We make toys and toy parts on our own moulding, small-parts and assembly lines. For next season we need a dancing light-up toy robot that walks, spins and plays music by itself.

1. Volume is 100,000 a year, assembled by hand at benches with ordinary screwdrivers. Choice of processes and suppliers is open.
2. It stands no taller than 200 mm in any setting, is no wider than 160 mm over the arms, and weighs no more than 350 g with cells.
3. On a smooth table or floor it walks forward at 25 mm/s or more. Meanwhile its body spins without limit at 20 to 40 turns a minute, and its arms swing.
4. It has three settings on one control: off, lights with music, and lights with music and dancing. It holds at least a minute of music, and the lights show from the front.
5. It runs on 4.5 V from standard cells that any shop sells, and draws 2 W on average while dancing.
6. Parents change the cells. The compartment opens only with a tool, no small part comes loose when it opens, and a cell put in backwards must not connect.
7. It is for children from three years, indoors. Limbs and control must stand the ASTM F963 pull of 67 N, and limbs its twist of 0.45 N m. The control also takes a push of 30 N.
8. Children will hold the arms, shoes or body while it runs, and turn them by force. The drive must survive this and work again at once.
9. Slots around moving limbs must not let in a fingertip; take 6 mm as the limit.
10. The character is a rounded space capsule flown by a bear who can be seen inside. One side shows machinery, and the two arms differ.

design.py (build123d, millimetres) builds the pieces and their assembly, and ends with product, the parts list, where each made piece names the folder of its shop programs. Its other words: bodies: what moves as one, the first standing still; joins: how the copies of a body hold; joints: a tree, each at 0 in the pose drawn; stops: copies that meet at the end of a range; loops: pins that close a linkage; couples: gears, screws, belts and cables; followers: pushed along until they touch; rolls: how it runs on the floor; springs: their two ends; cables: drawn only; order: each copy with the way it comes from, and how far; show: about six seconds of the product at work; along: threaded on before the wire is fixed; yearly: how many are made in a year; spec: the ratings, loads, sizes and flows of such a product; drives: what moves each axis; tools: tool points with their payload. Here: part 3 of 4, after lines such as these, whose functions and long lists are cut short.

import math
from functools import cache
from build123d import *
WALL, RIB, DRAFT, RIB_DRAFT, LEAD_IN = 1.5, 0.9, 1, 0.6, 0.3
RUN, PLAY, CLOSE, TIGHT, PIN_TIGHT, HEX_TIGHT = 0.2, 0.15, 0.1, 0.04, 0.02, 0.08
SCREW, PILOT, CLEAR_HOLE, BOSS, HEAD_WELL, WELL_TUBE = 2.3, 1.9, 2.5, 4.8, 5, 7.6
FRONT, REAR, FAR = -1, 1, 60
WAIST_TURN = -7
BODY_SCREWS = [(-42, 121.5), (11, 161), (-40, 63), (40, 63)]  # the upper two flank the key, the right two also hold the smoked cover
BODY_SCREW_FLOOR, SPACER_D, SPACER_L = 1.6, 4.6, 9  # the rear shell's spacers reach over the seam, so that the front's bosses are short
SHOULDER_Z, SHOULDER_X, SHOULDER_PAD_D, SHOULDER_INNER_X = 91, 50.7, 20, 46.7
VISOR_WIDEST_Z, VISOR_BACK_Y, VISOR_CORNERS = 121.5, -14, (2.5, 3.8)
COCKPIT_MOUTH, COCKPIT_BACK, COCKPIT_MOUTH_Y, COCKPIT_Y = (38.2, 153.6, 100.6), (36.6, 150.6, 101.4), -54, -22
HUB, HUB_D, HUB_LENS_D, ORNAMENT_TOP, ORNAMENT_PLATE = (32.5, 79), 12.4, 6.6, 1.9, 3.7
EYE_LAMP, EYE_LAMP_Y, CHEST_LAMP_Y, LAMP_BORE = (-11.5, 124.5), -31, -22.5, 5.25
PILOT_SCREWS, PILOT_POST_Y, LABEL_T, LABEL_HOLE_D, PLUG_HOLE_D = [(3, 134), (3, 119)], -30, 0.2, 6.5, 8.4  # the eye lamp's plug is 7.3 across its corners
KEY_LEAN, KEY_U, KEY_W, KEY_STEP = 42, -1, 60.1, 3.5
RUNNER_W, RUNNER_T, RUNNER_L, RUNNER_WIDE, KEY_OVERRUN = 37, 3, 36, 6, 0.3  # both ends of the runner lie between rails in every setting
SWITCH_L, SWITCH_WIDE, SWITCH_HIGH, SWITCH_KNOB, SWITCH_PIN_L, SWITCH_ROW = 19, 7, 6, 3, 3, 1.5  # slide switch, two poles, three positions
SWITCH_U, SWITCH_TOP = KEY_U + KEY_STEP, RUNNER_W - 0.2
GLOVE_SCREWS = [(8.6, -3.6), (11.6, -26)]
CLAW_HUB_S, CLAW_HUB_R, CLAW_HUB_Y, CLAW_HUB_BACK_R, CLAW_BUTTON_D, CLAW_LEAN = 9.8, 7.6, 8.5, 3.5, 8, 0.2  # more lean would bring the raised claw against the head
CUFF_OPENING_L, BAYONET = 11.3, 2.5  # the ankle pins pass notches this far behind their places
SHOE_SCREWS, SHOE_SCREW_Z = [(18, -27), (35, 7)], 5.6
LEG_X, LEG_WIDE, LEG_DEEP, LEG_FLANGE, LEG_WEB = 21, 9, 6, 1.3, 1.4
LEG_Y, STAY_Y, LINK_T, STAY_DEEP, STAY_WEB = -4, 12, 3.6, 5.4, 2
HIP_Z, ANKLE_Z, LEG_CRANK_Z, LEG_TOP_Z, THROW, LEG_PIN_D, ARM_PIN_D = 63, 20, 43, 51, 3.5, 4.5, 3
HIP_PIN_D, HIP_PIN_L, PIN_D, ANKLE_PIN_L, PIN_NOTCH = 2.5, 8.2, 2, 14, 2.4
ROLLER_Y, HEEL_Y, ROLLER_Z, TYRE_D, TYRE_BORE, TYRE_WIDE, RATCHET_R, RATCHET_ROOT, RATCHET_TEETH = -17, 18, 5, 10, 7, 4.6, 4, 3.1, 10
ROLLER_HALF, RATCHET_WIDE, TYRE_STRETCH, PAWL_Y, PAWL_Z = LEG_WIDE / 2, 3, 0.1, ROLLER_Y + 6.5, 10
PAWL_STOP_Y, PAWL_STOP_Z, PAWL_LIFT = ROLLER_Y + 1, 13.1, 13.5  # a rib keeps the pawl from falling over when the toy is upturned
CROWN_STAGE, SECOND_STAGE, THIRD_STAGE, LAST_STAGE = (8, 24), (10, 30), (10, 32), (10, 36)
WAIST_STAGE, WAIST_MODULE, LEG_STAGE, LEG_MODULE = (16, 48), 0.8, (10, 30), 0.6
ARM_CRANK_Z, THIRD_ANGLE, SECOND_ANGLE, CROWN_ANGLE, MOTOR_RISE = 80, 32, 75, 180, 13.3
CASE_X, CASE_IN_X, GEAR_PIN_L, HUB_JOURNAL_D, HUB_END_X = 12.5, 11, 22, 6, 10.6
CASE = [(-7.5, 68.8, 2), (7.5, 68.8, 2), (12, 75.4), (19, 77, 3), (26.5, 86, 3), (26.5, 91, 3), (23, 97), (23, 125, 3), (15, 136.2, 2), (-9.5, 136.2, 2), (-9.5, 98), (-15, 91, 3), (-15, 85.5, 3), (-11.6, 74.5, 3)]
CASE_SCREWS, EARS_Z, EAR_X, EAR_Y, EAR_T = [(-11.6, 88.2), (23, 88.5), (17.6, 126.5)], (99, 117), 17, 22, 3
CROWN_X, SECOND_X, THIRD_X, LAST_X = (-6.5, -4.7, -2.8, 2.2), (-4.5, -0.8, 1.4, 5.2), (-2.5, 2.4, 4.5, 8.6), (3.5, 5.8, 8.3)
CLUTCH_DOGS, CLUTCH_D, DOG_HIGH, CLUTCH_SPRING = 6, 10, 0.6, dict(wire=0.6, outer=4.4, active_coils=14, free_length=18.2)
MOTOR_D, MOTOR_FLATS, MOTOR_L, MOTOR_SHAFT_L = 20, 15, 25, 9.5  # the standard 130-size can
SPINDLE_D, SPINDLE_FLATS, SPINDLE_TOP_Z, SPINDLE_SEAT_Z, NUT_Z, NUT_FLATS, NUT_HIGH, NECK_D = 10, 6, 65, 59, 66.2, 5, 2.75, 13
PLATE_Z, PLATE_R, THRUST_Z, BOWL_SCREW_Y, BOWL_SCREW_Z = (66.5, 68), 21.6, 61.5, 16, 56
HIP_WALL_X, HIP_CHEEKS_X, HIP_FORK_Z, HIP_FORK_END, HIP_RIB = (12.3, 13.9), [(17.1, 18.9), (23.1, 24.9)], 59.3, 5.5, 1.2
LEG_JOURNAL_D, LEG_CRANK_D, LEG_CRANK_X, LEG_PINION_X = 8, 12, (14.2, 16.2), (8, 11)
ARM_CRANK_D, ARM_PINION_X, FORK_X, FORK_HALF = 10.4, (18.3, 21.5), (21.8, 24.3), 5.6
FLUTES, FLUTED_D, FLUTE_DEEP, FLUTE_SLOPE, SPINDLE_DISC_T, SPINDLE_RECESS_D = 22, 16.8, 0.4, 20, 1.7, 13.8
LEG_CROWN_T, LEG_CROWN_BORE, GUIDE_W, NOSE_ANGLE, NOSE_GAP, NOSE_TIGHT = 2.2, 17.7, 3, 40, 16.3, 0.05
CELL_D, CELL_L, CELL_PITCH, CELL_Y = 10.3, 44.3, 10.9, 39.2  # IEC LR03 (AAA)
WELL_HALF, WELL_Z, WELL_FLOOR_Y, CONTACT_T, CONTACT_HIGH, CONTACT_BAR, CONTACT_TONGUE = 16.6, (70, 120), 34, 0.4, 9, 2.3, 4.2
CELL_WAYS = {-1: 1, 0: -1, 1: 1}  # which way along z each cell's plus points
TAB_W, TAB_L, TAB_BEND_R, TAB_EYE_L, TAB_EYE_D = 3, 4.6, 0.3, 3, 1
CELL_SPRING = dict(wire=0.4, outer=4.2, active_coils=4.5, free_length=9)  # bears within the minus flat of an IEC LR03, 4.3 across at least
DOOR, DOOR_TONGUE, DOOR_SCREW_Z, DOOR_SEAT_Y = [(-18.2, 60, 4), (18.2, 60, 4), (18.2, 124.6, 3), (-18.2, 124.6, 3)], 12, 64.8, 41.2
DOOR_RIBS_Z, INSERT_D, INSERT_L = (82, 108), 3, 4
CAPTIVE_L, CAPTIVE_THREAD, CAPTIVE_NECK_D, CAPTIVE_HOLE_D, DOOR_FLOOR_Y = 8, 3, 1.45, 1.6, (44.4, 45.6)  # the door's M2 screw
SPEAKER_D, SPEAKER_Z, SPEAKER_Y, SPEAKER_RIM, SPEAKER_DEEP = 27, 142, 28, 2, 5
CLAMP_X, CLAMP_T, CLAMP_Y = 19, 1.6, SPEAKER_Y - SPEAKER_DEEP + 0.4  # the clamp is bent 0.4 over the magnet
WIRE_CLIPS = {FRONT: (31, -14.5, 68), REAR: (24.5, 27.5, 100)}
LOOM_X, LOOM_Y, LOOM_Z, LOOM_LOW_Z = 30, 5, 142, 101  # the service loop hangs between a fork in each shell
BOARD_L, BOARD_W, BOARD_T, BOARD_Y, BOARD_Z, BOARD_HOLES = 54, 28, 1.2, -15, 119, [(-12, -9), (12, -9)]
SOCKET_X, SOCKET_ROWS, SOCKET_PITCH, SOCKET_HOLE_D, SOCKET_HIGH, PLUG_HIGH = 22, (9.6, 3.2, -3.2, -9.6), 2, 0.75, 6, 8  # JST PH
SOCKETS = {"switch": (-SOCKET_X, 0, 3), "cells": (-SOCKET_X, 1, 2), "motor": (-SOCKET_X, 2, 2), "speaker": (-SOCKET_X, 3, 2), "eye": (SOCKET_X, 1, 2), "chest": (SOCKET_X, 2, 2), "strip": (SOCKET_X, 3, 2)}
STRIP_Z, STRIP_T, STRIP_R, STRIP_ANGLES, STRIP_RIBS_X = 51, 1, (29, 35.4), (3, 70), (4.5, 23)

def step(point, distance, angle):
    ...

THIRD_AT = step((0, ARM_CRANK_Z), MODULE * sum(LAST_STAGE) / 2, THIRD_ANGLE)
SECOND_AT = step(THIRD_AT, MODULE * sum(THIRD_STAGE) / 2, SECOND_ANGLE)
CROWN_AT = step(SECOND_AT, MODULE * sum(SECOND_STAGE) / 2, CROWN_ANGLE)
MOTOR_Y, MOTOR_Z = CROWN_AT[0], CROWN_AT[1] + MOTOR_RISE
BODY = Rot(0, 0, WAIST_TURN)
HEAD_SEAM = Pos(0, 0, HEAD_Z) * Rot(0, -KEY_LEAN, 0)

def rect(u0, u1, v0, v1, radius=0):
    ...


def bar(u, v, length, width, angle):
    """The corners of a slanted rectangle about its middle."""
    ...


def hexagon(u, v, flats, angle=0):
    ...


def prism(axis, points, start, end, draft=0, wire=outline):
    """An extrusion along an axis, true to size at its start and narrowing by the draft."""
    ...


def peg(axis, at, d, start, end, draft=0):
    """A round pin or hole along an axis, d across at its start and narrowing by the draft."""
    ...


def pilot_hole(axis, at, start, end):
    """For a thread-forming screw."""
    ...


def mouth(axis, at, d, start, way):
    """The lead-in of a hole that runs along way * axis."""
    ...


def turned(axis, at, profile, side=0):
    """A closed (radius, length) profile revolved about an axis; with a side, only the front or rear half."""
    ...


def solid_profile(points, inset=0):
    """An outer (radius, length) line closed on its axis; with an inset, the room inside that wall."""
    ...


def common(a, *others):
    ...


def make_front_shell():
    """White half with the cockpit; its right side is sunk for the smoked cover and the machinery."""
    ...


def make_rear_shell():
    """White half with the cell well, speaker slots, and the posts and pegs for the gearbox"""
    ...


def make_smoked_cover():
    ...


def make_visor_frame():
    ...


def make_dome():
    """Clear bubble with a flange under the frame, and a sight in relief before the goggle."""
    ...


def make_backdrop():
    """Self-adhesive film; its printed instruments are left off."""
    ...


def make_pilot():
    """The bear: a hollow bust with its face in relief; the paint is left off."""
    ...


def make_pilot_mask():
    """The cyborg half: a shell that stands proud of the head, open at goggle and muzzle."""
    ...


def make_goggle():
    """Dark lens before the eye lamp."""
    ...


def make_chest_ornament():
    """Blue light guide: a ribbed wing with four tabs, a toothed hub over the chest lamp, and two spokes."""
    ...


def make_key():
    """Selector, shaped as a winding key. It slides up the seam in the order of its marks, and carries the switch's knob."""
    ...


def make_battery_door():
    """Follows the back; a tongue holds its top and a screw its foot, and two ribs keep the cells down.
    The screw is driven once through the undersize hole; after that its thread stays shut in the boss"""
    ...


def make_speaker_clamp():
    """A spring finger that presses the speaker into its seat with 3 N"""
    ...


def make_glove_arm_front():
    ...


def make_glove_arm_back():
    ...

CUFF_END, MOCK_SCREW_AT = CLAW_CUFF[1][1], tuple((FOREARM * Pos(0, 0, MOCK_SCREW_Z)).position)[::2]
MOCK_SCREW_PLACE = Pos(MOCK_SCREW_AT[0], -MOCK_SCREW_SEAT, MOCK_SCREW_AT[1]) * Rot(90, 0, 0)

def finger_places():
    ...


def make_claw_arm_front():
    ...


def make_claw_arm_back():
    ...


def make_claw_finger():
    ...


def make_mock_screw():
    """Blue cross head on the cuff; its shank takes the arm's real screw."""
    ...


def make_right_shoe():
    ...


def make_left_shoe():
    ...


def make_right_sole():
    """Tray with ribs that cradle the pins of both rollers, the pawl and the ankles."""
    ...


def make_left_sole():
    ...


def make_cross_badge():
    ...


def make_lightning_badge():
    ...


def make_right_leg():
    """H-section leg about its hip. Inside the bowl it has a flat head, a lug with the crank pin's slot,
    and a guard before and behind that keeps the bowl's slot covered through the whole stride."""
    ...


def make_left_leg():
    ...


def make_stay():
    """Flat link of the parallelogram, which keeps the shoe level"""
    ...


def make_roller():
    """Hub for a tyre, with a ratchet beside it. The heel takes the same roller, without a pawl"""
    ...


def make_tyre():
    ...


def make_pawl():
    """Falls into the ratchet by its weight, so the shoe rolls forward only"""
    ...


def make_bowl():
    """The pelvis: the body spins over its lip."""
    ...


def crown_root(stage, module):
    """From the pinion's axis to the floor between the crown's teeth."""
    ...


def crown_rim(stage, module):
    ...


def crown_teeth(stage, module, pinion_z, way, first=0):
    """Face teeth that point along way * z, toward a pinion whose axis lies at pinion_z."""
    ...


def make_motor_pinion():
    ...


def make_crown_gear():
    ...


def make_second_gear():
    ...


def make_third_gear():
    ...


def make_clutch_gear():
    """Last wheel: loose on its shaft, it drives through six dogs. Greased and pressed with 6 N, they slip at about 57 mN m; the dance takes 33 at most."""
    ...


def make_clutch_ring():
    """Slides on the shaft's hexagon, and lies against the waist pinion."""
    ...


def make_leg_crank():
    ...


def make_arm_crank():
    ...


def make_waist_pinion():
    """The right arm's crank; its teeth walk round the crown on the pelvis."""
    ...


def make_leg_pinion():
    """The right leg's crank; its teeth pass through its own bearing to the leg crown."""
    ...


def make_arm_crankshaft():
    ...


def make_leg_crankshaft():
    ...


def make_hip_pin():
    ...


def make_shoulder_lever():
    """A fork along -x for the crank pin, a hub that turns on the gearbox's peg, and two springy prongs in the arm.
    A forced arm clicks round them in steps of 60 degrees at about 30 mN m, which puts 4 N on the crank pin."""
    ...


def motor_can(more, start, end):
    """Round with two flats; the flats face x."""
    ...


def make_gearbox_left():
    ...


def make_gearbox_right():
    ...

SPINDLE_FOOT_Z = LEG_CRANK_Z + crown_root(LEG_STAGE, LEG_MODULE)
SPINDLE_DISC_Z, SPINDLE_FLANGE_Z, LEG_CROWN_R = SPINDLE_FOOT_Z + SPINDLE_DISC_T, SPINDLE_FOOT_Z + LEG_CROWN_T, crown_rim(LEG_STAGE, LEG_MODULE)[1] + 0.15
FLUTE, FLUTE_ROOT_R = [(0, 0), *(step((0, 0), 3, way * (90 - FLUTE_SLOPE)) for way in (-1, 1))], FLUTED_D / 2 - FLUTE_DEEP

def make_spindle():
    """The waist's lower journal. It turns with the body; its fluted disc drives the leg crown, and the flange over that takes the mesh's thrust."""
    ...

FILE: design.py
def make_leg_crown():
    """Drives the legs, and is their clutch. Two noses lie in the spindle's flutes, each between two guides that centre the ring.
    When a leg is forced, the ring springs oval by 0.25 mm a side and clicks round, greased, at about 86 mN m."""
    with BuildPart() as crown:
        with BuildSketch(Plane.XY.offset(SPINDLE_FOOT_Z)):
            Circle(LEG_CROWN_R)
            Circle(LEG_CROWN_BORE / 2, mode=Mode.SUBTRACT)
            for angle in (0, 2 * NOSE_ANGLE):
                Rectangle(LEG_CROWN_BORE + 1, GUIDE_W, rotation=angle)
            Circle((FLUTED_D + PLAY) / 2, mode=Mode.SUBTRACT)
            with PolarLocations(FLUTE_ROOT_R - NOSE_TIGHT, 2, NOSE_ANGLE):
                Polygon(*FLUTE, align=None)
            Circle(NOSE_GAP / 2, mode=Mode.SUBTRACT)
        extrude(amount=LEG_CROWN_T)
        add(mouth("z", (0, 0), NOSE_GAP, SPINDLE_DISC_Z, -1), mode=Mode.SUBTRACT)
        add(crown_teeth(LEG_STAGE, LEG_MODULE, LEG_CRANK_Z, -1, 180 / LEG_STAGE[1] - WAIST_TURN))
    return crown.part


def hip_frame_bores(hand):
    """For the hip pins and the leg crank's journal."""
    return [peg("x", (0, LEG_CRANK_Z), LEG_JOURNAL_D + PLAY, hand * (HIP_WALL_X[0] - 0.3), hand * 30),
            *(peg("x", (y, HIP_Z), HIP_PIN_D - TIGHT, hand * (HIP_CHEEKS_X[0][0] - 0.5), hand * 30) for y in (LEG_Y, STAY_Y))]


def make_hip_frame():
    """A plate with the fixed waist crown above it. Below are the waist's bearing, a wall for each leg crank, and forks that hold both ends of every hip pin."""
    (low, top), (inner, outer) = PLATE_Z, crown_rim(WAIST_STAGE, WAIST_MODULE)
    floor, foot, screws = ARM_CRANK_Z - crown_root(WAIST_STAGE, WAIST_MODULE), SPINDLE_FOOT_Z + 2, [(0, way * BOWL_SCREW_Y) for way in (1, -1)]
    front, back, eye, out = LEG_Y - HIP_FORK_END, STAY_Y + HIP_FORK_END, LEG_JOURNAL_D / 2 + 2.6, HIP_CHEEKS_X[1][1]
    side = [(-eye, LEG_CRANK_Z - eye, 5), (eye, LEG_CRANK_Z - eye, 5), (back + 0.2, HIP_FORK_Z - 2, 3), (back + 0.4, top - 0.5), (front - 0.4, top - 0.5), (front - 0.2, HIP_FORK_Z - 2)]
    with BuildPart() as frame:
        add(turned("z", (0, 0), [(0, low), (PLATE_R, low), (PLATE_R, top), (outer + 0.25, top), (outer + 0.15, floor), (inner - 0.1, floor), (inner - 0.2, top), (0, top)]))
        add(crown_teeth(WAIST_STAGE, WAIST_MODULE, ARM_CRANK_Z, 1, 180 / WAIST_STAGE[1] + WAIST_TURN))
        add([peg("z", (0, 0), NECK_D + 3.2, THRUST_Z - WALL, top - 0.5, -DRAFT), peg("z", (0, 0), SPINDLE_D + 3, foot, THRUST_Z, -DRAFT)])
        for hand in (1, -1):
            add(common(prism("z", rect(hand * HIP_WALL_X[0], hand * HIP_WALL_X[1], -20, 20), LEG_CRANK_Z - eye - 1, top, -RIB_DRAFT), prism("x", side, -20, 20)))
            add(prism("z", rect(hand * (HIP_WALL_X[0] - 1), hand * (out + 0.6), front - 0.8, back + 0.8, 1), low, top))
            with BuildPart(mode=Mode.PRIVATE) as forks:
                add(prism("z", rect(hand * sum(HIP_WALL_X) / 2, hand * out, front, back), HIP_FORK_Z, top - 0.5, -RIB_DRAFT))
                middle = (LEG_Y + STAY_Y) / 2 + 1
                for x0, x1 in ((HIP_WALL_X[0], HIP_CHEEKS_X[0][0]), (HIP_CHEEKS_X[0][1], HIP_CHEEKS_X[1][0])):
                    for y0, y1 in ((front + HIP_RIB, middle - HIP_RIB / 2), (middle + HIP_RIB / 2, back - HIP_RIB)):
                        add(prism("z", rect(hand * x0, hand * x1, y0, y1), HIP_FORK_Z, top, RIB_DRAFT), mode=Mode.SUBTRACT)
            add(forks.part)
            add(hip_frame_bores(hand), mode=Mode.SUBTRACT)
        add([peg("z", at, BOSS, BOWL_SCREW_Z, top - 0.5, -DRAFT) for at in screws])
        add([pilot_hole("z", at, BOWL_SCREW_Z, low) for at in screws], mode=Mode.SUBTRACT)
        add([peg("z", (0, 0), NECK_D + PLAY, CASE[0][1] + 1, THRUST_Z, DRAFT), peg("z", (0, 0), SPINDLE_D + PLAY, foot, top, 0.8)], mode=Mode.SUBTRACT)
    return frame.part


# ---------------------------------------------------------------- electrics, all

BRIDGE_TABS, TERMINAL_TABS = (-CELL_PITCH / 2, CELL_PITCH / 2), (0,)
TAB_BEND_L = WALL - TAB_BEND_R + math.pi / 2 * (TAB_BEND_R + CONTACT_T / 2)  # along a tab, to the end of its bend
TAB_END_Z, TAB_EYE_Z = (CONTACT_T + TAB_BEND_R + long - TAB_BEND_L for long in (TAB_L, TAB_EYE_L))


def contact_outline(places, tab):
    """A bar with a tongue at each place, which stands on the well's floor and ends in a flat tab."""
    half, w, t, low = max(places) + 4.8, TAB_W / 2, CONTACT_TONGUE / 2, CONTACT_HIGH - CONTACT_BAR
    tongues = [p for x in places for p in ((x - t, low), (x - t, 0), (x - w, 0), (x - w, -tab, 0.5), (x + w, -tab, 0.5), (x + w, 0), (x + t, 0), (x + t, low))]
    return [(-half, low, 0.5), *tongues, (half, low, 0.5), (half, CONTACT_HIGH, 1.5), (-half, CONTACT_HIGH, 1.5)]


def fitted_contact(places):
    """The plate, with its tabs passed through the floor and bent over behind it."""
    back = -WALL - CONTACT_T
    tab = [(0, 0), (back, 0, TAB_BEND_R + CONTACT_T), (back, TAB_END_Z), (-WALL, TAB_END_Z), (-WALL, CONTACT_T, TAB_BEND_R), (0, CONTACT_T)]
    with BuildPart() as contact:
        add(prism("z", contact_outline(places, 1), 0, CONTACT_T))
        add([prism("x", tab, x - TAB_W / 2, x + TAB_W / 2) for x in places])
    return contact.part


def make_bridge_contact():
    return fitted_contact(BRIDGE_TABS)

def make_terminal_contact():
    with BuildPart() as contact:
        add(fitted_contact(TERMINAL_TABS))
        add(peg("y", (0, TAB_EYE_Z), TAB_EYE_D, 0, -TAB_L), mode=Mode.SUBTRACT)
    return contact.part


CELL_SPRING_L, CLUTCH_SPRING_L = WELL_Z[1] - WELL_Z[0] - 2 * CONTACT_T - CELL_L, LAST_X[0] + HUB_END_X


def coil(sizes, long):
    with BuildPart() as spring:
        with BuildSketch():
            Circle(sizes["outer"] / 2)
            Circle(sizes["outer"] / 2 - sizes["wire"], mode=Mode.SUBTRACT)
        extrude(amount=long)
    return spring.part


def make_cell_spring():
    return coil(CELL_SPRING, CELL_SPRING_L)


def make_clutch_spring():
    return coil(CLUTCH_SPRING, CLUTCH_SPRING_L)


def pin_places(pins):
    return [(pin - (pins - 1) / 2) * SOCKET_PITCH for pin in range(pins)]


def socket_pin(name, pin):
    x, row, pins = SOCKETS[name]
    return x + pin_places(pins)[pin], SOCKET_ROWS[row]


def board_blank():
    with BuildSketch() as blank:
        RectangleRounded(BOARD_L, BOARD_W, 2)
        with Locations(BOARD_HOLES):
            Circle(CLEAR_HOLE / 2, mode=Mode.SUBTRACT)
    return blank.sketch


def make_main_board():
    with BuildPart() as board:
        extrude(board_blank(), BOARD_T)
        with Locations([socket_pin(name, pin) for name, (_, _, pins) in SOCKETS.items() for pin in range(pins)]):
            Hole(SOCKET_HOLE_D / 2)
    return board.part


def on_strip(radius, azimuth):
    """A place on the lamp strip, by its angle from the front."""
    return step((0, 0), radius, azimuth - 90)


def make_lamp_strip():
    first, last = STRIP_ANGLES
    with BuildPart() as strip:
        with BuildSketch():
            with BuildLine():
                for radius in STRIP_R:
                    ThreePointArc([on_strip(radius, a) for a in (first, (first + last) / 2, last)])
                for a in STRIP_ANGLES:
                    Line([on_strip(radius, a) for radius in STRIP_R])
            make_face()
        extrude(amount=STRIP_T, dir=(0, 0, 1))
    return strip.part


# ---------------------------------------------------------------- bought parts

def round_part(line):
    with BuildPart() as part:
        add(turned("z", (0, 0), solid_profile(line)))
    return part.part


def pan_screw(d, long, head, high, point):
    with BuildPart() as screw:
        add(round_part([(head * 0.33, high), (head / 2, high * 0.55), (head / 2, 0), (d / 2, 0), (d / 2, point - long), (max(d / 2 - point / 2, 0.25), -long)]))
        with BuildSketch(Plane.XY.offset(high)):
            Rectangle(head * 0.55, 0.5)
            Rectangle(0.5, head * 0.55)
        extrude(amount=-high * 0.6, mode=Mode.SUBTRACT)
    return screw.part


def make_tapping_screw(long):
    return pan_screw(SCREW, long, 4.4, 1.9, 1.84)


def make_captive_screw():
    """Waisted: only its tip has a thread."""
    neck = CAPTIVE_THREAD - CAPTIVE_L
    with BuildPart() as screw:
        add(pan_screw(2, CAPTIVE_L, 4, 1.6, 0.24))
        add(turned("z", (0, 0), rect(CAPTIVE_NECK_D / 2, 2, neck, 0)), mode=Mode.SUBTRACT)
    return screw.part


def make_lock_nut():
    with BuildPart() as nut:
        add([prism("z", hexagon(0, 0, NUT_FLATS), 0, 2), round_part([(2.35, 2), (2, NUT_HIGH)])])
        Hole(1.25)
    return nut.part


def make_insert():
    with BuildPart() as insert:
        add(peg("z", (0, 0), INSERT_D, 0, -INSERT_L))
        Hole(1)
    return insert.part


def make_dowel(long):
    return round_part([(PIN_D / 2 - 0.2, 0), (PIN_D / 2, 0.2), (PIN_D / 2, long - 0.2), (PIN_D / 2 - 0.2, long)])


def make_cell():
    return round_part([(4.75, 0), (CELL_D / 2, 0.5), (CELL_D / 2, 42.6), (4.75, 43.1), (1.85, 43.1), (1.85, CELL_L)])


def make_lamp():
    with BuildPart() as lamp:
        add(round_part([(2.9, 0), (2.9, 1), (2.5, 1), (2.5, 8.6, 2.45)]))
        add([prism("z", bar(way * 1.25, 0, 0.5, 0.5, 0), 0, -4) for way in (1, -1)])
    return lamp.part


def make_motor():
    with BuildPart() as motor:
        add([motor_can(0, 0, MOTOR_L), peg("z", (0, 0), 6, -1.6, 0), peg("z", (0, 0), 10, MOTOR_L, MOTOR_L + 2)])
        add([prism("z", bar(0, way * 7.5, 1.4, 0.3, 0), MOTOR_L, MOTOR_L + 2.5) for way in (1, -1)])
        add(peg("z", (0, 0), PIN_D + 0.06, -2, MOTOR_L), mode=Mode.SUBTRACT)
    return motor.part


def make_motor_shaft():
    return round_part([(PIN_D / 2, -MOTOR_SHAFT_L), (PIN_D / 2, MOTOR_L - 0.1)])


def make_speaker():
    """Its face lies on z = 0 and its magnet points up."""
    r = SPEAKER_D / 2
    with BuildPart() as speaker:
        add(turned("z", (0, 0), [(0, 0.8), (r - 1.5, 0.8), (r - 1.5, 0), (r, 0), (r, SPEAKER_RIM), (6.5, SPEAKER_RIM + 0.6), (6.5, SPEAKER_DEEP), (0, SPEAKER_DEEP)]))
    return speaker.part


def make_switch():
    half = KEY_STEP + SWITCH_KNOB / 2
    with BuildPart() as switch:
        Box(SWITCH_L, SWITCH_WIDE - 0.06, SWITCH_HIGH, align=(Align.CENTER, Align.CENTER, Align.MAX))
        add([prism("z", bar(k * KEY_STEP, y, 0.8, 0.4, 0), -1, -SWITCH_HIGH - SWITCH_PIN_L) for k in (-1.5, -0.5, 0.5, 1.5) for y in (SWITCH_ROW, -SWITCH_ROW)])
        add([prism("z", rect(-half, half, -1.55, 1.55), -2, 1), prism("z", rect(-half - 1.1, half + 1.1, -2.3, 2.3), -2.5, -0.6)], mode=Mode.SUBTRACT)
    return switch.part


def make_switch_knob():
    with BuildPart() as knob:
        add([prism("z", bar(0, 0, SWITCH_KNOB, SWITCH_KNOB, 0), -1, 2), prism("z", bar(0, 0, SWITCH_KNOB + 2, 4.5, 0), -2.45, -0.65)])
    return knob.part


def socket_outline(pins, inset=0):
    half = pin_places(pins)[-1] + 1.95 - inset
    return rect(-half, half, inset - 2.8, 1.7 - inset)


def make_socket(pins):
    """The slot in its wall takes the plug's key."""
    with BuildPart() as socket:
        add([prism("z", socket_outline(pins), 0, SOCKET_HIGH), *(prism("z", bar(x, 0, 0.5, 0.5, 0), 0.5, -3.4) for x in pin_places(pins))])
        add([prism("z", socket_outline(pins, 0.55), 1, SOCKET_HIGH), prism("z", bar(0, 1.5, 1.2, 2, 0), 2, SOCKET_HIGH)], mode=Mode.SUBTRACT)
    return socket.part


def make_plug(pins):
    with BuildPart() as plug:
        add([prism("z", socket_outline(pins, 0.55 - PIN_TIGHT), 1.15, SOCKET_HIGH), prism("z", socket_outline(pins, 0.05), SOCKET_HIGH, PLUG_HIGH), prism("z", bar(0, 1.1, 1, 1, 0), 2.5, SOCKET_HIGH)])
        add([prism("z", bar(x, 0, 1.2, 1.2, 0), 0, PLUG_HIGH) for x in pin_places(pins)], mode=Mode.SUBTRACT)
    return plug.part


# ---------------------------------------------------------------- places

def aimed(point, way):
    """A screw whose head bears at a point and whose shank runs along a way."""
    return Plane(point, z_dir=-Vector(way)).location


def on_shaft(y, z, angle=0, hand=1):
    """A wheel on a crosswise shaft; its x points at an angle from +y toward +z."""
    return Plane((0, y, z), x_dir=(0, *step((0, 0), 1, angle)), z_dir=(hand, 0, 0)).location


def meshed(stage, wheel_angle, toward):
    """The angle at which a pinion's teeth meet those of its wheel."""
    return (toward + 180 - (180 - stage[1] * (toward - wheel_angle)) / stage[0]) % (360 / stage[0])


THIRD_PHASE = meshed(LAST_STAGE, 90, THIRD_ANGLE)
SECOND_PHASE = meshed(THIRD_STAGE, THIRD_PHASE, SECOND_ANGLE)
CROWN_PHASE = meshed(SECOND_STAGE, SECOND_PHASE, CROWN_ANGLE)
MOTOR_PHASE = 180 + (180 + (CROWN_PHASE - 90) * CROWN_STAGE[1]) / CROWN_STAGE[0]
HANDS = (-1, 1)

if __name__ == "__main__":
    short_screw, screw, ear_screw, pilot_screw, long_screw = (make_tapping_screw(long) for long in (6, 8, 10, 16, 20))
    gear_pin, ankle_pin, cell, lamp, cell_spring = make_dowel(GEAR_PIN_L), make_dowel(ANKLE_PIN_L), make_cell(), make_lamp(), make_cell_spring()
    stay, hip_pin, lever, finger = make_stay(), make_hip_pin(), make_shoulder_lever(), make_claw_finger()
    roller, tyre, pawl, bridge, terminal = make_roller(), make_tyre(), make_pawl(), make_bridge_contact(), make_terminal_contact()
    glove, claw = (BODY * Pos(hand * SHOULDER_X, 0, SHOULDER_Z) for hand in HANDS)
    forward, backward, upward = (0, -1, 0), (0, 1, 0), (0, 0, 1)
    facing = lambda x, y, z: BODY * Pos(x, y, z) * Rot(90, 0, 0)
    board = BODY * Plane((0, BOARD_Y, BOARD_Z), x_dir=(-1, 0, 0), z_dir=backward).location
    socket, plug = make_socket(2), make_plug(2)
    switch_socket, *sockets = [board * Pos(x, SOCKET_ROWS[row], BOARD_T) for x, row, _ in SOCKETS.values()]
    motor, arm_shaft = BODY * Pos(0, MOTOR_Y, MOTOR_Z), BODY * on_shaft(0, ARM_CRANK_Z, 90)
    well_ends = [BODY * Pos(0, WELL_FLOOR_Y, z) * Rot(0, turn, 0) for z, turn in zip(WELL_Z, (0, 180))]
    low_end, high_end = WELL_Z[0] + CONTACT_T, WELL_Z[1] - CONTACT_T
    cell_places = [BODY * Pos(k * CELL_PITCH, CELL_Y, low_end if way > 0 else high_end) * Rot(90 - 90 * way, 0, 0) for k, way in CELL_WAYS.items()]
    assembly = Compound(children=[
        Location() * make_bowl(),  # Bowl-1
        Location() * make_hip_frame(),  # Hip frame-1
        *[aimed((0, way * BOWL_SCREW_Y, BOWL_SCREW_Z - WALL), upward) * screw for way in HANDS],  # Bowl screw
        *[aimed((hand * (HIP_CHEEKS_X[1][1] + 0.06), y, HIP_Z), (-hand, 0, 0)) * hip_pin for hand in HANDS for y in (LEG_Y, STAY_Y)],  # Hip pin
        on_shaft(0, LEG_CRANK_Z, 90) * make_leg_crankshaft(),  # Leg crankshaft-1
        on_shaft(0, LEG_CRANK_Z, -90) * make_leg_pinion(),  # Leg pinion-1
        on_shaft(0, LEG_CRANK_Z, 90, -1) * make_leg_crank(),  # Leg crank-1
        Pos(-LEG_X, LEG_Y, HIP_Z) * make_left_leg(),  # Left leg-1
        Pos(LEG_X, LEG_Y, HIP_Z) * make_right_leg(),  # Right leg-1
        *[Pos(hand * LEG_X, 0, 0) * on_shaft(STAY_Y, HIP_Z) * stay for hand in HANDS],  # Stay
        *[Pos(hand * LEG_X - ANKLE_PIN_L / 2, 0, 0) * on_shaft(y, ANKLE_Z) * ankle_pin for hand in HANDS for y in (LEG_Y, STAY_Y)],  # Ankle pin
        Location() * make_left_shoe(),  # Left shoe-1
        Location() * make_right_shoe(),  # Right shoe-1
        Location() * make_left_sole(),  # Left sole-1
        Location() * make_right_sole(),  # Right sole-1
        Location() * make_cross_badge(),  # Cross badge-1
        Location() * make_lightning_badge(),  # Lightning badge-1
        *[aimed((hand * x, y, SHOE_SCREW_Z - WALL), upward) * screw for hand in HANDS for x, y in SHOE_SCREWS],  # Sole screw
        *[Pos(hand * LEG_X, 0, 0) * on_shaft(y, ROLLER_Z) * roller for hand in HANDS for y in (ROLLER_Y, HEEL_Y)],  # Roller
        *[Pos(hand * LEG_X + ROLLER_HALF - TYRE_WIDE - 0.2, 0, 0) * on_shaft(y, ROLLER_Z) * tyre for hand in HANDS for y in (ROLLER_Y, HEEL_Y)],  # Tyre
        *[Pos(hand * LEG_X - ANKLE_PIN_L / 2, 0, 0) * on_shaft(y, ROLLER_Z) * ankle_pin for hand in HANDS for y in (ROLLER_Y, HEEL_Y)],  # Roller pin
        *[Pos(hand * LEG_X, 0, 0) * on_shaft(PAWL_Y, PAWL_Z) * pawl for hand in HANDS],  # Pawl
        BODY * make_spindle(),  # Spindle-1
        BODY * make_leg_crown(),  # Leg crown-1
        BODY * aimed((0, 0, SPINDLE_SEAT_Z), upward) * pan_screw(2.5, 12, 5, 2.1, 0.3),  # Spindle screw-1
        BODY * Pos(0, 0, NUT_Z) * Rot(0, 0, 30) * make_lock_nut(),  # Spindle nut-1
        BODY * make_gearbox_left(),  # Gearbox left-1
        BODY * make_gearbox_right(),  # Gearbox right-1
        *[BODY * aimed((-CASE_X, *at), (1, 0, 0)) * long_screw for at in CASE_SCREWS],  # Gearbox screw
        *[BODY * aimed((hand * EAR_X, EAR_Y - EAR_T + 0.07, z), backward) * ear_screw for hand in HANDS for z in EARS_Z],  # Ear screw
        motor * make_motor(),  # Motor-1
        motor * make_motor_shaft(),  # Motor shaft-1
        motor * Pos(0, 0, 0.7 - MOTOR_SHAFT_L) * Rot(0, 0, MOTOR_PHASE) * make_motor_pinion(),  # Motor pinion-1
        *[BODY * Pos(-GEAR_PIN_L / 2, 0, 0) * on_shaft(*at) * gear_pin for at in (CROWN_AT, SECOND_AT, THIRD_AT)],  # Gear pin
        BODY * on_shaft(*CROWN_AT, CROWN_PHASE) * make_crown_gear(),  # Crown gear-1
        BODY * on_shaft(*SECOND_AT, SECOND_PHASE) * make_second_gear(),  # Second gear-1
        BODY * on_shaft(*THIRD_AT, THIRD_PHASE) * make_third_gear(),  # Third gear-1
        arm_shaft * make_clutch_gear(),  # Clutch gear-1
        arm_shaft * make_clutch_ring(),  # Clutch ring-1
        arm_shaft * Pos(0, 0, -HUB_END_X) * make_clutch_spring(),  # Clutch spring-1
        arm_shaft * make_arm_crankshaft(),  # Arm crankshaft-1
        arm_shaft * make_waist_pinion(),  # Waist pinion-1
        BODY * on_shaft(0, ARM_CRANK_Z, -90, -1) * make_arm_crank(),  # Arm crank-1
        *[BODY * on_shaft(0, SHOULDER_Z, 90, hand) * lever for hand in HANDS],  # Shoulder lever
        glove * make_glove_arm_front(),  # Glove arm front-1
        glove * make_glove_arm_back(),  # Glove arm back-1
        *[glove * aimed((-s, WALL, z), forward) * screw for s, z in GLOVE_SCREWS],  # Arm screw
        claw * make_claw_arm_front(),  # Claw arm front-1
        claw * make_claw_arm_back(),  # Claw arm back-1
        *[claw * aimed((x, WALL, z), forward) * screw for x, z in ((CLAW_HUB_S, 0), MOCK_SCREW_AT)],  # Arm screw
        *[claw * place * finger for place in finger_places()],  # Claw finger
        claw * MOCK_SCREW_PLACE * make_mock_screw(),  # Mock screw-1
        BODY * make_front_shell(),  # Front shell-1
        BODY * make_rear_shell(),  # Rear shell-1
        *[BODY * aimed((x, BODY_SCREW_FLOOR, z), forward) * long_screw for x, z in BODY_SCREWS],  # Body screw
        BODY * make_smoked_cover(),  # Smoked cover-1
        BODY * make_chest_ornament(),  # Chest ornament-1
        BODY * make_visor_frame(),  # Visor frame-1
        BODY * make_dome(),  # Dome-1
        facing(0, COCKPIT_Y, VISOR_WIDEST_Z) * make_backdrop(),  # Backdrop-1
        BODY * make_pilot(),  # Pilot-1
        BODY * make_pilot_mask(),  # Pilot mask-1
        BODY * make_goggle(),  # Goggle-1
        *[BODY * aimed((x, COCKPIT_Y + WALL, z), forward) * pilot_screw for x, z in PILOT_SCREWS],  # Pilot screw
        *[facing(x, y, z) * lamp for (x, z), y in ((EYE_LAMP, EYE_LAMP_Y), (HUB, CHEST_LAMP_Y))],  # Lamp
        BODY * Pos(0, 0, STRIP_Z) * make_lamp_strip(),  # Lamp strip-1
        board * make_main_board(),  # Main board-1
        switch_socket * make_socket(3),  # Switch socket-1
        switch_socket * make_plug(3),  # Switch plug-1
        *[place * socket for place in sockets],  # Socket
        *[place * plug for place in sockets],  # Plug
        *[board * Pos(x, y, BOARD_T) * short_screw for x, y in BOARD_HOLES],  # Board screw
        BODY * HEAD_SEAM * Pos(KEY_U, 0, KEY_W) * Rot(90, 0, 0) * make_key(),  # Key-1
        BODY * HEAD_SEAM * Pos(SWITCH_U, 0, SWITCH_TOP) * make_switch(),  # Switch-1
        BODY * HEAD_SEAM * Pos(KEY_U, 0, SWITCH_TOP) * make_switch_knob(),  # Switch knob-1
        facing(0, SPEAKER_Y, SPEAKER_Z) * make_speaker(),  # Speaker-1
        facing(CLAMP_X, CLAMP_Y, SPEAKER_Z) * make_speaker_clamp(),  # Speaker clamp-1
        BODY * aimed((CLAMP_X, CLAMP_Y - CLAMP_T, SPEAKER_Z), backward) * screw,  # Clamp screw-1
        *[end * Pos(CELL_PITCH / 2, 0, 0) * bridge for end in well_ends],  # Bridge contact
        *[end * Pos(-CELL_PITCH, 0, 0) * terminal for end in well_ends],  # Terminal contact
        *[place * cell_spring for place in cell_places],  # Cell spring
        *[place * Pos(0, 0, CELL_SPRING_L) * cell for place in cell_places],  # Cell
        BODY * make_battery_door(),  # Battery door-1
        BODY * aimed((0, DOOR_FLOOR_Y[1], DOOR_SCREW_Z), forward) * make_captive_screw(),  # Door screw-1
        BODY * aimed((0, DOOR_SEAT_Y, DOOR_SCREW_Z), forward) * make_insert(),  # Door insert-1
    ])


# ---------------------------------------------------------------- product

def at(x, y, z):
    """A point or a way on the body, in the product's frame."""
    return [round(v, 5) for v in (BODY * Pos(x, y, z)).position]


def copies(name, *numbers):
    return [f"{name}-{k}" for k in numbers]


def ones(*names):
    return [f"{name}-1" for name in names]


def made(material, finish, *names):
    return {name: {"folder": name.lower().replace(" ", "_"), "material": material, "finish": finish} for name in names}


def bought(name, *names, **more):
    return {piece: {"bought": name, **more} for piece in names}


WHITE, PALE, GREY = "#f1f0ef plastic", "#dedcd8 plastic", "#7d8390 plastic"
MOTOR_NAME, SWITCH_NAME = "brushed DC motor, 130 size, 3 to 6 V, 9000 rpm, 1 W, with knurled shaft and 100 nF suppressor", "slide switch, 2 poles, 3 positions, 3.5 mm steps, 6 V 1 A"
PIECES = {
    **made("ABS", WHITE, "Front shell", "Rear shell", "Bowl", "Battery door", "Pilot", "Lightning badge", "Speaker clamp"),
    **made("ABS", PALE, "Glove arm front", "Glove arm back", "Left shoe", "Left sole"),
    **made("ABS", GREY, "Visor frame", "Key", "Claw arm front", "Claw arm back", "Right shoe", "Right sole", "Cross badge"),
    **made("ABS", "#0f7fc0 plastic", "Pilot mask"),
    **made("PA6", "#3d4046 plastic", "Gearbox left", "Gearbox right", "Hip frame"),
    **made("PC", "clear", "Dome"),
    **made("PC", "#6e6056 clear plastic", "Smoked cover"),
    **made("PC", "#007ae0 clear plastic", "Claw finger"),
    **made("PC", "#17171f translucent plastic", "Goggle"),  # both lamp lenses are tinted, unfilled PC that passes the light
    **made("PC", "#1c86d2 translucent plastic", "Chest ornament"),
    **made("PC", "#10104a clear plastic", "Mock screw"),
    **made("PET", "#b4621e plastic", "Backdrop"),
    **made("PA6", PALE, "Left leg", "Right leg", "Stay", "Shoulder lever"),
    **made("acetal (POM)", "#f4f1e4 plastic", "Crown gear", "Third gear", "Clutch ring", "Waist pinion", "Arm crank", "Leg crank", "Spindle", "Leg crown", "Roller"),
    **made("PA6", "#e3c542 plastic", "Motor pinion", "Second gear", "Clutch gear", "Leg pinion", "Pawl"),
    **made("rubber", "black rubber", "Tyre"),
    **made("cold-heading steel C10C", "nickel", "Arm crankshaft", "Leg crankshaft", "Hip pin"),
    **made("brass C260", "nickel", "Bridge contact", "Terminal contact"),
    **made("spring steel", "nickel", "Cell spring"),
    **made("stainless steel 304", "stainless steel", "Clutch spring"),
    **made("FR4", "green", "Main board", "Lamp strip"),
    **bought("TAPPING 2.3x6", "Board screw"),
    **bought("TAPPING 2.3x8", "Bowl screw", "Sole screw", "Arm screw", "Clamp screw"),
    **bought("TAPPING 2.3x10", "Ear screw"),
    **bought("TAPPING 2.3x16", "Pilot screw"),
    **bought("TAPPING 2.3x20", "Gearbox screw", "Body screw"),
    **bought("ISO7045 M2.5x12", "Spindle screw"),
    **bought("ISO10511 M2.5", "Spindle nut"),
    **bought(f"captive pan head screw M2 x {CAPTIVE_L}, waisted, thread {CAPTIVE_THREAD} long", "Door screw", finish="nickel", material="steel", grams=0.25,
             threads=[{"male": True, "d": 2, "pitch": 0.4, "from": [0, 0, CAPTIVE_THREAD - CAPTIVE_L], "to": [0, 0, -CAPTIVE_L]}]),
    **bought(f"INSERT M2x{INSERT_L}", "Door insert"),
    **bought(f"ISO2338 2x{GEAR_PIN_L}", "Gear pin"),
    **bought(f"grooved pin ISO 8742, 2 x {ANKLE_PIN_L}", "Ankle pin", "Roller pin", finish="steel", material="steel", grams=0.35),
    **bought("CELL AAA", "Cell"),
    **bought("LED 5", "Lamp", finish="#2a55ff clear plastic"),
    **bought(MOTOR_NAME, "Motor", finish="zinc steel", material="steel", grams=16),
    **bought(MOTOR_NAME, "Motor shaft", finish="steel", material="steel", grams=0.85),
    **bought(SWITCH_NAME, "Switch", finish="nickel", material="steel", grams=1.5),
    **bought(SWITCH_NAME, "Switch knob", finish="black plastic", material="PA6", grams=0.2),
    **bought("loudspeaker 27 mm, 8 ohm 0.5 W", "Speaker", finish="zinc steel", material="steel", grams=5),
    **bought("JST B2B-PH-K socket, 2 tinned pins", "Socket", finish=WHITE, material="PA6", grams=0.12),
    **bought("JST B3B-PH-K socket, 3 tinned pins", "Switch socket", finish=WHITE, material="PA6", grams=0.17),
    **bought("JST PHR-2 plug with crimp contacts", "Plug", finish=WHITE, material="PA6", grams=0.12),
    **bought("JST PHR-3 plug with crimp contacts", "Switch plug", finish=WHITE, material="PA6", grams=0.17),
}
for contact in ("Bridge contact", "Terminal contact"):
    PIECES[contact]["set"] = True
PIECES["Speaker clamp"]["flexible"] = True

SIDES = (("left", -1, 1), ("right", 1, 2))
BOARD_SOCKETS, BOARD_PLUGS = (ones(f"Switch {name.lower()}") + copies(name, *range(1, len(SOCKETS))) for name in ("Socket", "Plug"))
BODIES = {
    "pelvis": ones("Bowl", "Hip frame") + copies("Bowl screw", 1, 2) + copies("Hip pin", 1, 2, 3, 4),
    "body": ones("Front shell", "Rear shell", "Smoked cover", "Chest ornament", "Visor frame", "Dome", "Backdrop", "Pilot", "Pilot mask", "Goggle", "Lamp strip", "Main board",
                 "Switch", "Speaker", "Speaker clamp", "Clamp screw", "Battery door", "Door screw", "Door insert", "Spindle", "Spindle screw", "Spindle nut", "Gearbox left", "Gearbox right", "Motor")
    + ones("Leg crown")  # it clicks round the spindle under overload
    + [c for name in ("Pilot screw", "Lamp", "Board screw", "Bridge contact", "Terminal contact") for c in copies(name, 1, 2)]
    + [c for name in ("Gearbox screw", "Gear pin", "Cell spring", "Cell") for c in copies(name, 1, 2, 3)] + copies("Ear screw", 1, 2, 3, 4) + copies("Body screw", 1, 2, 3, 4) + BOARD_SOCKETS + BOARD_PLUGS,
    "key": ones("Key", "Switch knob"),
    "rotor": ones("Motor shaft", "Motor pinion"),
    "crown gear": ones("Crown gear"),
    "second gear": ones("Second gear"),
    "third gear": ones("Third gear"),
    "arm crank": ones("Arm crankshaft", "Clutch gear", "Clutch ring", "Clutch spring", "Waist pinion", "Arm crank"),  # the clutch gear slips on this body under overload
    "left arm": ones("Glove arm front", "Glove arm back", "Shoulder lever") + copies("Arm screw", 1, 2),  # a forced arm clicks round on its lever
    "right arm": ones("Claw arm front", "Claw arm back", "Mock screw") + ["Shoulder lever-2"] + copies("Claw finger", 1, 2) + copies("Arm screw", 3, 4),
    "leg crank": ones("Leg crankshaft", "Leg pinion", "Leg crank"),
}
ACROSS, BODY_ACROSS, KEY_WAY = [1, 0, 0], at(1, 0, 0), at(math.cos(math.radians(KEY_LEAN)), 0, math.sin(math.radians(KEY_LEAN)))
# The cranks, not stops, end the swing of arms, legs, stays and ankles
ARM_SWING = round(math.degrees(math.asin(THROW / (SHOULDER_Z - ARM_CRANK_Z))), 1) + 0.1
LEG_REACH = math.hypot(LEG_Y, HIP_Z - LEG_CRANK_Z)
LEG_SWING = [round(math.degrees(math.asin((LEG_Y + way * THROW) / LEG_REACH) - math.asin(LEG_Y / LEG_REACH)) + way * 0.1, 1) for way in (-1, 1)]


def hinge(name, on, moves, point, axis, swing=None):
    return {"name": name, "type": "hinge", "on": on, "moves": moves, "at": point, "axis": axis, **({"range": swing} if swing else {})}


def on_seam(u, y, w):
    return tuple((HEAD_SEAM * Pos(u, y, w)).position)


JOINTS = [
    hinge("waist", "pelvis", "body", [0, 0, THRUST_Z], [0, 0, 1]),
    hinge("arm crank", "body", "arm crank", at(0, 0, ARM_CRANK_Z), BODY_ACROSS),
    *(hinge(name, "body", name, at(0, *place), BODY_ACROSS) for name, place in (("third gear", THIRD_AT), ("second gear", SECOND_AT), ("crown gear", CROWN_AT))),
    hinge("rotor", "body", "rotor", at(0, MOTOR_Y, MOTOR_Z), [0, 0, 1]),
    hinge("leg crank", "pelvis", "leg crank", [0, 0, LEG_CRANK_Z], ACROSS),
    {"name": "selector", "type": "slide", "on": "body", "moves": "key", "at": at(*on_seam(KEY_U, 0, RUNNER_W)), "axis": KEY_WAY, "range": [0, 2 * KEY_STEP], "holds_by": ones("Switch knob", "Switch")},
]
STOPS = [{"joint": "selector", "at": travel, "between": ones("Switch knob", "Switch")} for travel in (0, 2 * KEY_STEP)]
# The contacts' tabs are bent over, not peened; the door's insert is pressed in hot; the backdrop's glue is its own adhesive
LOOPS, FOLLOWERS, JOINS, ROLLERS, WHEELS = [], [], [], [], []
for side, hand, k in SIDES:
    x, shoe = hand * LEG_X, side.title()
    BODIES |= {f"{side} leg": [f"{shoe} leg-1", f"Ankle pin-{2 * k - 1}"], f"{side} stay": [f"Stay-{k}", f"Ankle pin-{2 * k}"],
               f"{side} shoe": ones(f"{shoe} shoe", f"{shoe} sole", "Cross badge" if hand < 0 else "Lightning badge") + copies("Sole screw", 2 * k - 1, 2 * k),
               f"{side} pawl": [f"Pawl-{k}"]}
    for name, y, n in ((f"{side} roller", ROLLER_Y, 2 * k - 1), (f"{side} heel roller", HEEL_Y, 2 * k)):
        BODIES[name] = [f"Roller-{n}", f"Tyre-{n}", f"Roller pin-{n}"]
        JOINS += [[f"Roller pin-{n}", f"Roller-{n}", "press"], [f"Tyre-{n}", f"Roller-{n}", "press"]]
        ROLLERS.append(hinge(name, f"{side} shoe", name, [x, y, ROLLER_Z], ACROSS))
        WHEELS.append([name, f"Tyre-{n}"])
    JOINTS += [hinge(f"{side} shoulder", "body", f"{side} arm", at(hand * SHOULDER_X, 0, SHOULDER_Z), BODY_ACROSS, [-ARM_SWING, ARM_SWING]),
               hinge(f"{side} hip", "pelvis", f"{side} leg", [x, LEG_Y, HIP_Z], ACROSS, LEG_SWING),
               hinge(f"{side} stay", "pelvis", f"{side} stay", [x, STAY_Y, HIP_Z], ACROSS, LEG_SWING),
               hinge(f"{side} ankle", f"{side} leg", f"{side} shoe", [x, LEG_Y, ANKLE_Z], ACROSS, [-angle for angle in reversed(LEG_SWING)]),
               hinge(f"{side} pawl", f"{side} shoe", f"{side} pawl", [x, PAWL_Y, PAWL_Z], ACROSS, [-PAWL_LIFT, 1])]
    LOOPS += [{"between": [f"{side} arm", "arm crank"], "type": "slot", "at": at(hand * sum(FORK_X) / 2, 0, ARM_CRANK_Z + hand * THROW), "axis": BODY_ACROSS, "along": [0, 0, 1]},
              {"between": [f"{side} leg", "leg crank"], "type": "slot", "at": [hand * (LEG_X - 3), 0, LEG_CRANK_Z - hand * THROW], "axis": ACROSS, "along": [0, 0, 1]},
              {"between": [f"{side} stay", f"{side} shoe"], "at": [x, STAY_Y, ANKLE_Z], "axis": ACROSS}]
    STOPS.append({"joint": f"{side} pawl", "at": -PAWL_LIFT, "between": [f"Pawl-{k}", f"{shoe} shoe-1"]})
    FOLLOWERS.append({"joint": f"{side} pawl", "between": [f"Pawl-{k}", f"Roller-{2 * k - 1}"], "toward": 1})
    JOINS += [[f"Ankle pin-{2 * k - 1}", f"{shoe} leg-1", "press"], [f"Ankle pin-{2 * k}", f"Stay-{k}", "press"],
              [f"Bridge contact-{k}", "Rear shell-1", "stake"], [f"Terminal contact-{k}", "Rear shell-1", "stake"]]
# The gear pins and the key are shut in, so their light fits only hold them during assembly; all other fits on steel are knurled, grooved or hexagonal
JOINS += [[pin, "Hip frame-1", "press"] for pin in copies("Hip pin", 1, 2, 3, 4)] + [[pin, "Gearbox left-1", "press"] for pin in copies("Gear pin", 1, 2, 3)]
JOINS += [[*ones(a, b), "press"] for a, b in (("Motor pinion", "Motor shaft"), ("Waist pinion", "Arm crankshaft"), ("Arm crank", "Arm crankshaft"), ("Leg crank", "Leg crankshaft"), ("Leg pinion", "Leg crankshaft"), ("Door insert", "Rear shell"), ("Key", "Switch knob"))]
JOINS += [[*ones(a, b), "glue"] for a, b in (("Visor frame", "Front shell"), ("Chest ornament", "Front shell"), ("Backdrop", "Front shell"), ("Lamp strip", "Front shell"), ("Pilot mask", "Pilot"),
                                            ("Goggle", "Pilot"), ("Lamp", "Pilot"), ("Cross badge", "Left shoe"), ("Lightning badge", "Right shoe"))]
JOINS += [["Lamp-2", "Front shell-1", "glue"], ["Cell spring-1", "Terminal contact-1", "solder"], ["Cell spring-2", "Bridge contact-2", "solder"], ["Cell spring-3", "Bridge contact-1", "solder"]]
JOINS += [join for socket, plug in zip(BOARD_SOCKETS, BOARD_PLUGS) for join in ([socket, "Main board-1", "solder"], [plug, socket, "press"])]


def couple(follows, drive, stage, sign, pinion, wheel):
    return {"follows": follows, "drive": drive, "ratio": sign * stage[1] / stage[0], "between": ones(pinion, wheel)}


COUPLES = [couple("arm crank", "waist", WAIST_STAGE, -1, "Waist pinion", "Hip frame"), couple("leg crank", "waist", LEG_STAGE, -1, "Leg pinion", "Leg crown"),
           couple("third gear", "arm crank", LAST_STAGE, -1, "Third gear", "Clutch gear"), couple("second gear", "third gear", THIRD_STAGE, -1, "Second gear", "Third gear"),
           couple("crown gear", "second gear", SECOND_STAGE, -1, "Crown gear", "Second gear"), couple("rotor", "crown gear", CROWN_STAGE, 1, "Motor pinion", "Crown gear")]


def put(names, way=None, travel=40):
    return {"put": [names] if isinstance(names, str) else names, **({"from": way, "travel": travel} if way else {})}


def group(name, *steps):
    return {"group": name, "steps": list(steps)}


def link_steps(link, pin):
    """The ankle pin is pressed in on the bench; the link then rises into its fork, and is pinned there."""
    hand = -1 if pin < 3 else 1
    return [group(f"link {pin}", put(link), put(f"Ankle pin-{pin}", ACROSS, 15)), put(f"@link {pin}", DOWN, 45), put(f"Hip pin-{pin}", [hand, 0, 0], 25)]

def shoe_steps(side, hand, k):
    """The upper rises with the ankle pins in its notches, and is shifted back; the sole's cradles then lock it."""
    shoe = side.title()
    rollers = [s for n in (2 * k - 1, 2 * k) for s in (group(f"roller {n}", put(f"Roller-{n}"), put(f"Tyre-{n}", ACROSS, 12), put(f"Roller pin-{n}", ACROSS, 15)), put(f"@roller {n}", UP, 25))]
    return [group(f"{side} upper", put(f"{shoe} shoe-1"), put("Cross badge-1" if hand < 0 else "Lightning badge-1", UP, 15)), {"put": [f"@{side} upper"], "path": [[0, -BAYONET, 0], [0, 0, -40]]},
            group(f"{side} sole", put(f"{shoe} sole-1"), *rollers, put(f"Pawl-{k}", UP, 20)), put(f"@{side} sole", DOWN, 25), put(copies("Sole screw", 2 * k - 1, 2 * k), DOWN, 20)]


KEY_UP = at(*(Rot(0, -KEY_LEAN, 0) * Pos(0, 0, 1)).position)
UP, DOWN, AHEAD, BEHIND, BODY_LEFT = [0, 0, 1], [0, 0, -1], at(0, -1, 0), at(0, 1, 0), at(-1, 0, 0)
DRIVE_STEPS = [
    put("Gearbox left-1"), put(copies("Gear pin", 1, 2, 3), BODY_ACROSS), put("Crown gear-1", BODY_ACROSS),
    group("motor", put(ones("Motor", "Motor shaft")), put("Motor pinion-1", DOWN, 10)), put("@motor", BODY_ACROSS),
    put("Second gear-1", BODY_ACROSS), put("Third gear-1", BODY_ACROSS), put("Spindle nut-1", BODY_ACROSS),
    group("arm shaft", put("Arm crank-1"), put("Arm crankshaft-1", BODY_ACROSS, 15)), put("@arm shaft", BODY_LEFT, 60),
    *(put(name, BODY_ACROSS) for name in ones("Clutch spring", "Clutch gear", "Clutch ring", "Gearbox right")), put(copies("Gearbox screw", 1, 2, 3), BODY_LEFT), put("Waist pinion-1", BODY_ACROSS),
    *(put(name, DOWN) for name in ones("Hip frame", "Spindle", "Spindle screw", "Leg crown")),
    group("leg shaft", put("Leg pinion-1"), put("Leg crankshaft-1", [-1, 0, 0], 15)), put("@leg shaft", ACROSS, 50), put("Leg crank-1", [-1, 0, 0], 20),
    *link_steps("Left leg-1", 1), *link_steps("Right leg-1", 3), put("Bowl-1", DOWN, 60), put(copies("Bowl screw", 1, 2), DOWN), *link_steps("Stay-1", 2), *link_steps("Stay-2", 4),
    *(s for row in SIDES for s in shoe_steps(*row)),
    put("Shoulder lever-1", BODY_LEFT, 20), put("Shoulder lever-2", BODY_ACROSS, 20),
    group("glove arm", put("Glove arm back-1"), put("Glove arm front-1", AHEAD), put(copies("Arm screw", 1, 2), BEHIND)), put("@glove arm", BODY_LEFT, 20),
    group("claw arm", put("Claw arm back-1"), put("Claw finger-1", AHEAD), put("Claw finger-2", AHEAD), put("Claw arm front-1", AHEAD), put("Mock screw-1", AHEAD), put(copies("Arm screw", 3, 4), BEHIND)),
    put("@claw arm", BODY_ACROSS, 20),
]
FRONT_STEPS = [
    put("Front shell-1"), put("Backdrop-1", AHEAD),
    group("pilot", put("Pilot-1"), put("Pilot mask-1", AHEAD, 30), put("Goggle-1", AHEAD, 20), put("Lamp-1", BEHIND, 25)), put("@pilot", AHEAD), put(copies("Pilot screw", 1, 2), BEHIND),
    *(put(name, AHEAD) for name in ones("Dome", "Visor frame", "Chest ornament")), put("Smoked cover-1", AHEAD, 60),
    group("board", put("Main board-1"), put(BOARD_SOCKETS, BEHIND, 10)),
    *(put(name, BEHIND, 50) for name in ("Lamp-2", "Lamp strip-1", "@board")), put(copies("Board screw", 1, 2), BEHIND), put(BOARD_PLUGS, BEHIND, 20),
]
# The leads are soldered to their parts first. They are plugged in while the front lies open like a book, at the right of the rear shell;
# the rear leads are pressed into both forks, and their loop folds down between these as the front closes.
ORDER = [
    put("Rear shell-1"),
    *(s for plate, spring in (("Terminal contact-1", 1), ("Bridge contact-2", 2), ("Bridge contact-1", 3))
      for s in (group(f"contact {spring}", put(plate), put(f"Cell spring-{spring}", DOWN if spring == 2 else UP, 10)), put(f"@contact {spring}", BEHIND, 25))),
    put(["Terminal contact-2", "Door insert-1"], BEHIND, 25), *(put(name, AHEAD, 50) for name in ones("Speaker", "Speaker clamp", "Clamp screw")),
    group("selector", put(ones("Switch", "Switch knob")), put("Key-1", KEY_UP, 10)), put("@selector", AHEAD),
    group("drive", *DRIVE_STEPS), put("@drive", AHEAD, 90), put(copies("Ear screw", 1, 2, 3, 4), AHEAD, 70),
    group("front", *FRONT_STEPS), put("@front", AHEAD, 70), put(copies("Body screw", 1, 2, 3, 4), BEHIND, 50),
    put(copies("Cell", 1, 2, 3), BEHIND, 25),
    {"put": ["Battery door-1"], "turn": {"at": at(0, 47.4, DOOR[2][1]), "axis": BODY_ACROSS, "angle": 9}, "path": [at(0, 0.2, -1.6), at(0, 25, 0)]}, put("Door screw-1", BEHIND, 20),
]

REAR_PINS = [(name, pin) for name, (x, _, pins) in SOCKETS.items() if x < 0 for pin in range(pins)]
TAB_Y, STRIP_PADS = WELL_FLOOR_Y - WALL - CONTACT_T, [on_strip(radius, STRIP_ANGLES[1] - 3) for radius in (30.7, 33.7)]


def wire(d, finish, *way):
    """A wire along points in the body; none crosses a joint."""
    runs = [(Vector(b) - Vector(a)).normalized() for a, b in zip(way, way[1:])]
    headings = [(come + go).normalized() for come, go in zip(runs[:1] + runs, runs + runs[-1:])]
    return {"d": d, "finish": finish, "through": [["body", at(*p), at(*h)] for p, h in zip(way, headings)]}


def lead(name, pin, *way):
    """A 28 AWG wire from a pin of a socket, through its plug."""
    x, y = socket_pin(name, pin)
    return wire(0.9, ("red plastic", "black plastic", "yellow plastic")[pin], *((-x, BOARD_Y + BOARD_T + rise, BOARD_Z + y) for rise in (1, PLUG_HIGH - 1, PLUG_HIGH)), *way)


def rear_lead(name, pin, *way):
    """A lead to the rear shell. It climbs to the front's fork, hangs in the service loop, 90 mm long, and leaves the top of the rear fork."""
    x, y = socket_pin(name, pin)
    across, deep = divmod(REAR_PINS.index((name, pin)), 3)
    loop_x, loop_y, top = LOOM_X + across - 1, LOOM_Y + 1.5 + deep, LOOM_Z + 5 + across
    half = [(loop_x - 4 - across, loop_y, top + 1), *((loop_x, loop_y, LOOM_Z + rise) for rise in (2, 0, -2)), (loop_x + 2, loop_y, LOOM_LOW_Z + 9)]
    climb = [(-x, across - 2.5, BOARD_Z + y + 4), (SOCKET_X - across, -loop_y, LOOM_Z)]
    return lead(name, pin, *climb, *((x, -y, z) for x, y, z in half), (loop_x + 2, 0, LOOM_LOW_Z + 2 - deep), *reversed(half), *way)


def switch_pin(place, pole, below=0):
    """Along each pole the pins are O, common, I and II."""
    return on_seam(SWITCH_U + (place - 1.5) * KEY_STEP, pole * SWITCH_ROW, SWITCH_TOP - SWITCH_HIGH - SWITCH_PIN_L - below)


def through_clip(side, deep):
    x, y, z = WIRE_CLIPS[side]
    return [(x, y + side * deep, z + rise) for rise in (4, 0, -4)]


# Supply: three AAA cells, 4.5 V, 0.6 A at most when dancing and 1.3 A stalled, through socket J1, the resettable fuse F1 and the polarity guard Q5 to both poles of the switch (J2).
#   Rail VCC, on at I and II: controller U1; voice chip U2, which holds 96 s of music; speaker by Q2 (J4, 75 mA mean, 200 mA peak); eye lamp by Q3 (J5, 10 mA); chest lamp (J6, 10 mA) and lamp strip (J7, 18 mA) by Q4.
#   Rail VM, on at II only: motor by Q1 with flyback diode D1 (J3), pulsed by U1 so that the cells give 0.44 A on average. The switch is the stop; there is no brake, encoder or sensor.
CABLES = [
    rear_lead("cells", 0, (21.5, 11, 143), (21.5, 17, 133), (16, 26, 124), (CELL_PITCH + 0.8, TAB_Y - 3.2, WELL_Z[1] - TAB_EYE_Z + 1.6), (CELL_PITCH, TAB_Y, WELL_Z[1] - TAB_EYE_Z)),
    rear_lead("cells", 1, (23, 13, 143), (24.5, 22, 124), *through_clip(REAR, 3), (23.5, 30.5, 84), (14, 30, 75.5), (-2, 28, 73.5), (-9.5, 28.6, 72), (-CELL_PITCH, TAB_Y, WELL_Z[0] + TAB_EYE_Z)),
    rear_lead("switch", 0, (8, 0, 144.5), (-8, -2, 140), switch_pin(1, -1.6, 3), switch_pin(1, -1)),
    rear_lead("switch", 1, (8, 2, 145.5), switch_pin(2, -1.2, 4), switch_pin(2, -1)),
    rear_lead("switch", 2, (8, 4, 146.5), switch_pin(3, 1.2, 4), switch_pin(3, 1)),
    *(wire(0.4, "tin", switch_pin(*a), switch_pin((a[0] + b[0]) / 2, (a[1] + b[1]) / 2, 0.8), switch_pin(*b)) for a, b in (((1, -1), (1, 1)), ((2, -1), (3, -1)))),
    *(rear_lead("motor", pin, (12, MOTOR_Y + y + 2, 143), (3.5, MOTOR_Y + y, 141.4), (0, MOTOR_Y + y, MOTOR_Z + MOTOR_L + 2.5)) for pin, y in ((0, -7.5), (1, 7.5))),
    *(rear_lead("speaker", pin, (14 - 2 * pin, 12, 151 + pin), (x + 2, 21, 152), (x, SPEAKER_Y - SPEAKER_RIM - 0.3, SPEAKER_Z + 9.5)) for pin, x in ((0, 2), (1, -2))),
    *(lead("eye", pin, (-25.5, -1.5 - pin, 121 + 2 * pin), (-31.5 - pin, -8, 121 + 2 * pin), (-29.5, -17.8, 122 + 2 * pin), (-19, -18.2, 123.5 + 2 * pin), (EYE_LAMP[0] - x, -21, EYE_LAMP[1]), (EYE_LAMP[0] - x, EYE_LAMP_Y + 4, EYE_LAMP[1])) for pin, x in ((0, 1.25), (1, -1.25))),
    *(lead("chest", pin, (-21 - 2 * pin, -2, 112), (-21 - 2 * pin, -3, 104), (-17, -13 - pin, 101.5), (20, -13 - pin, 101.5), (31 + x, -12, 96), (32 + x, -11, 86), (HUB[0] + x, -14.5, HUB[1] + 0.5), (HUB[0] + x, CHEST_LAMP_Y + 4, HUB[1])) for pin, x in ((0, 1.25), (1, -1.25))),
    *(lead("strip", pin, (-21 - 2 * pin, -3.8, 106), (-21 - 2 * pin, -9, 102.5), (-16, -15.5 - pin, 102.5), (18, -15.5 - pin, 102.5), (27.5 - pin, -14 - 1.5 * pin, 94), *through_clip(FRONT, 2 + 1.2 * pin), (*STRIP_PADS[pin], STRIP_Z + 6), (*STRIP_PADS[pin], STRIP_Z + STRIP_T)) for pin in (0, 1)),
]
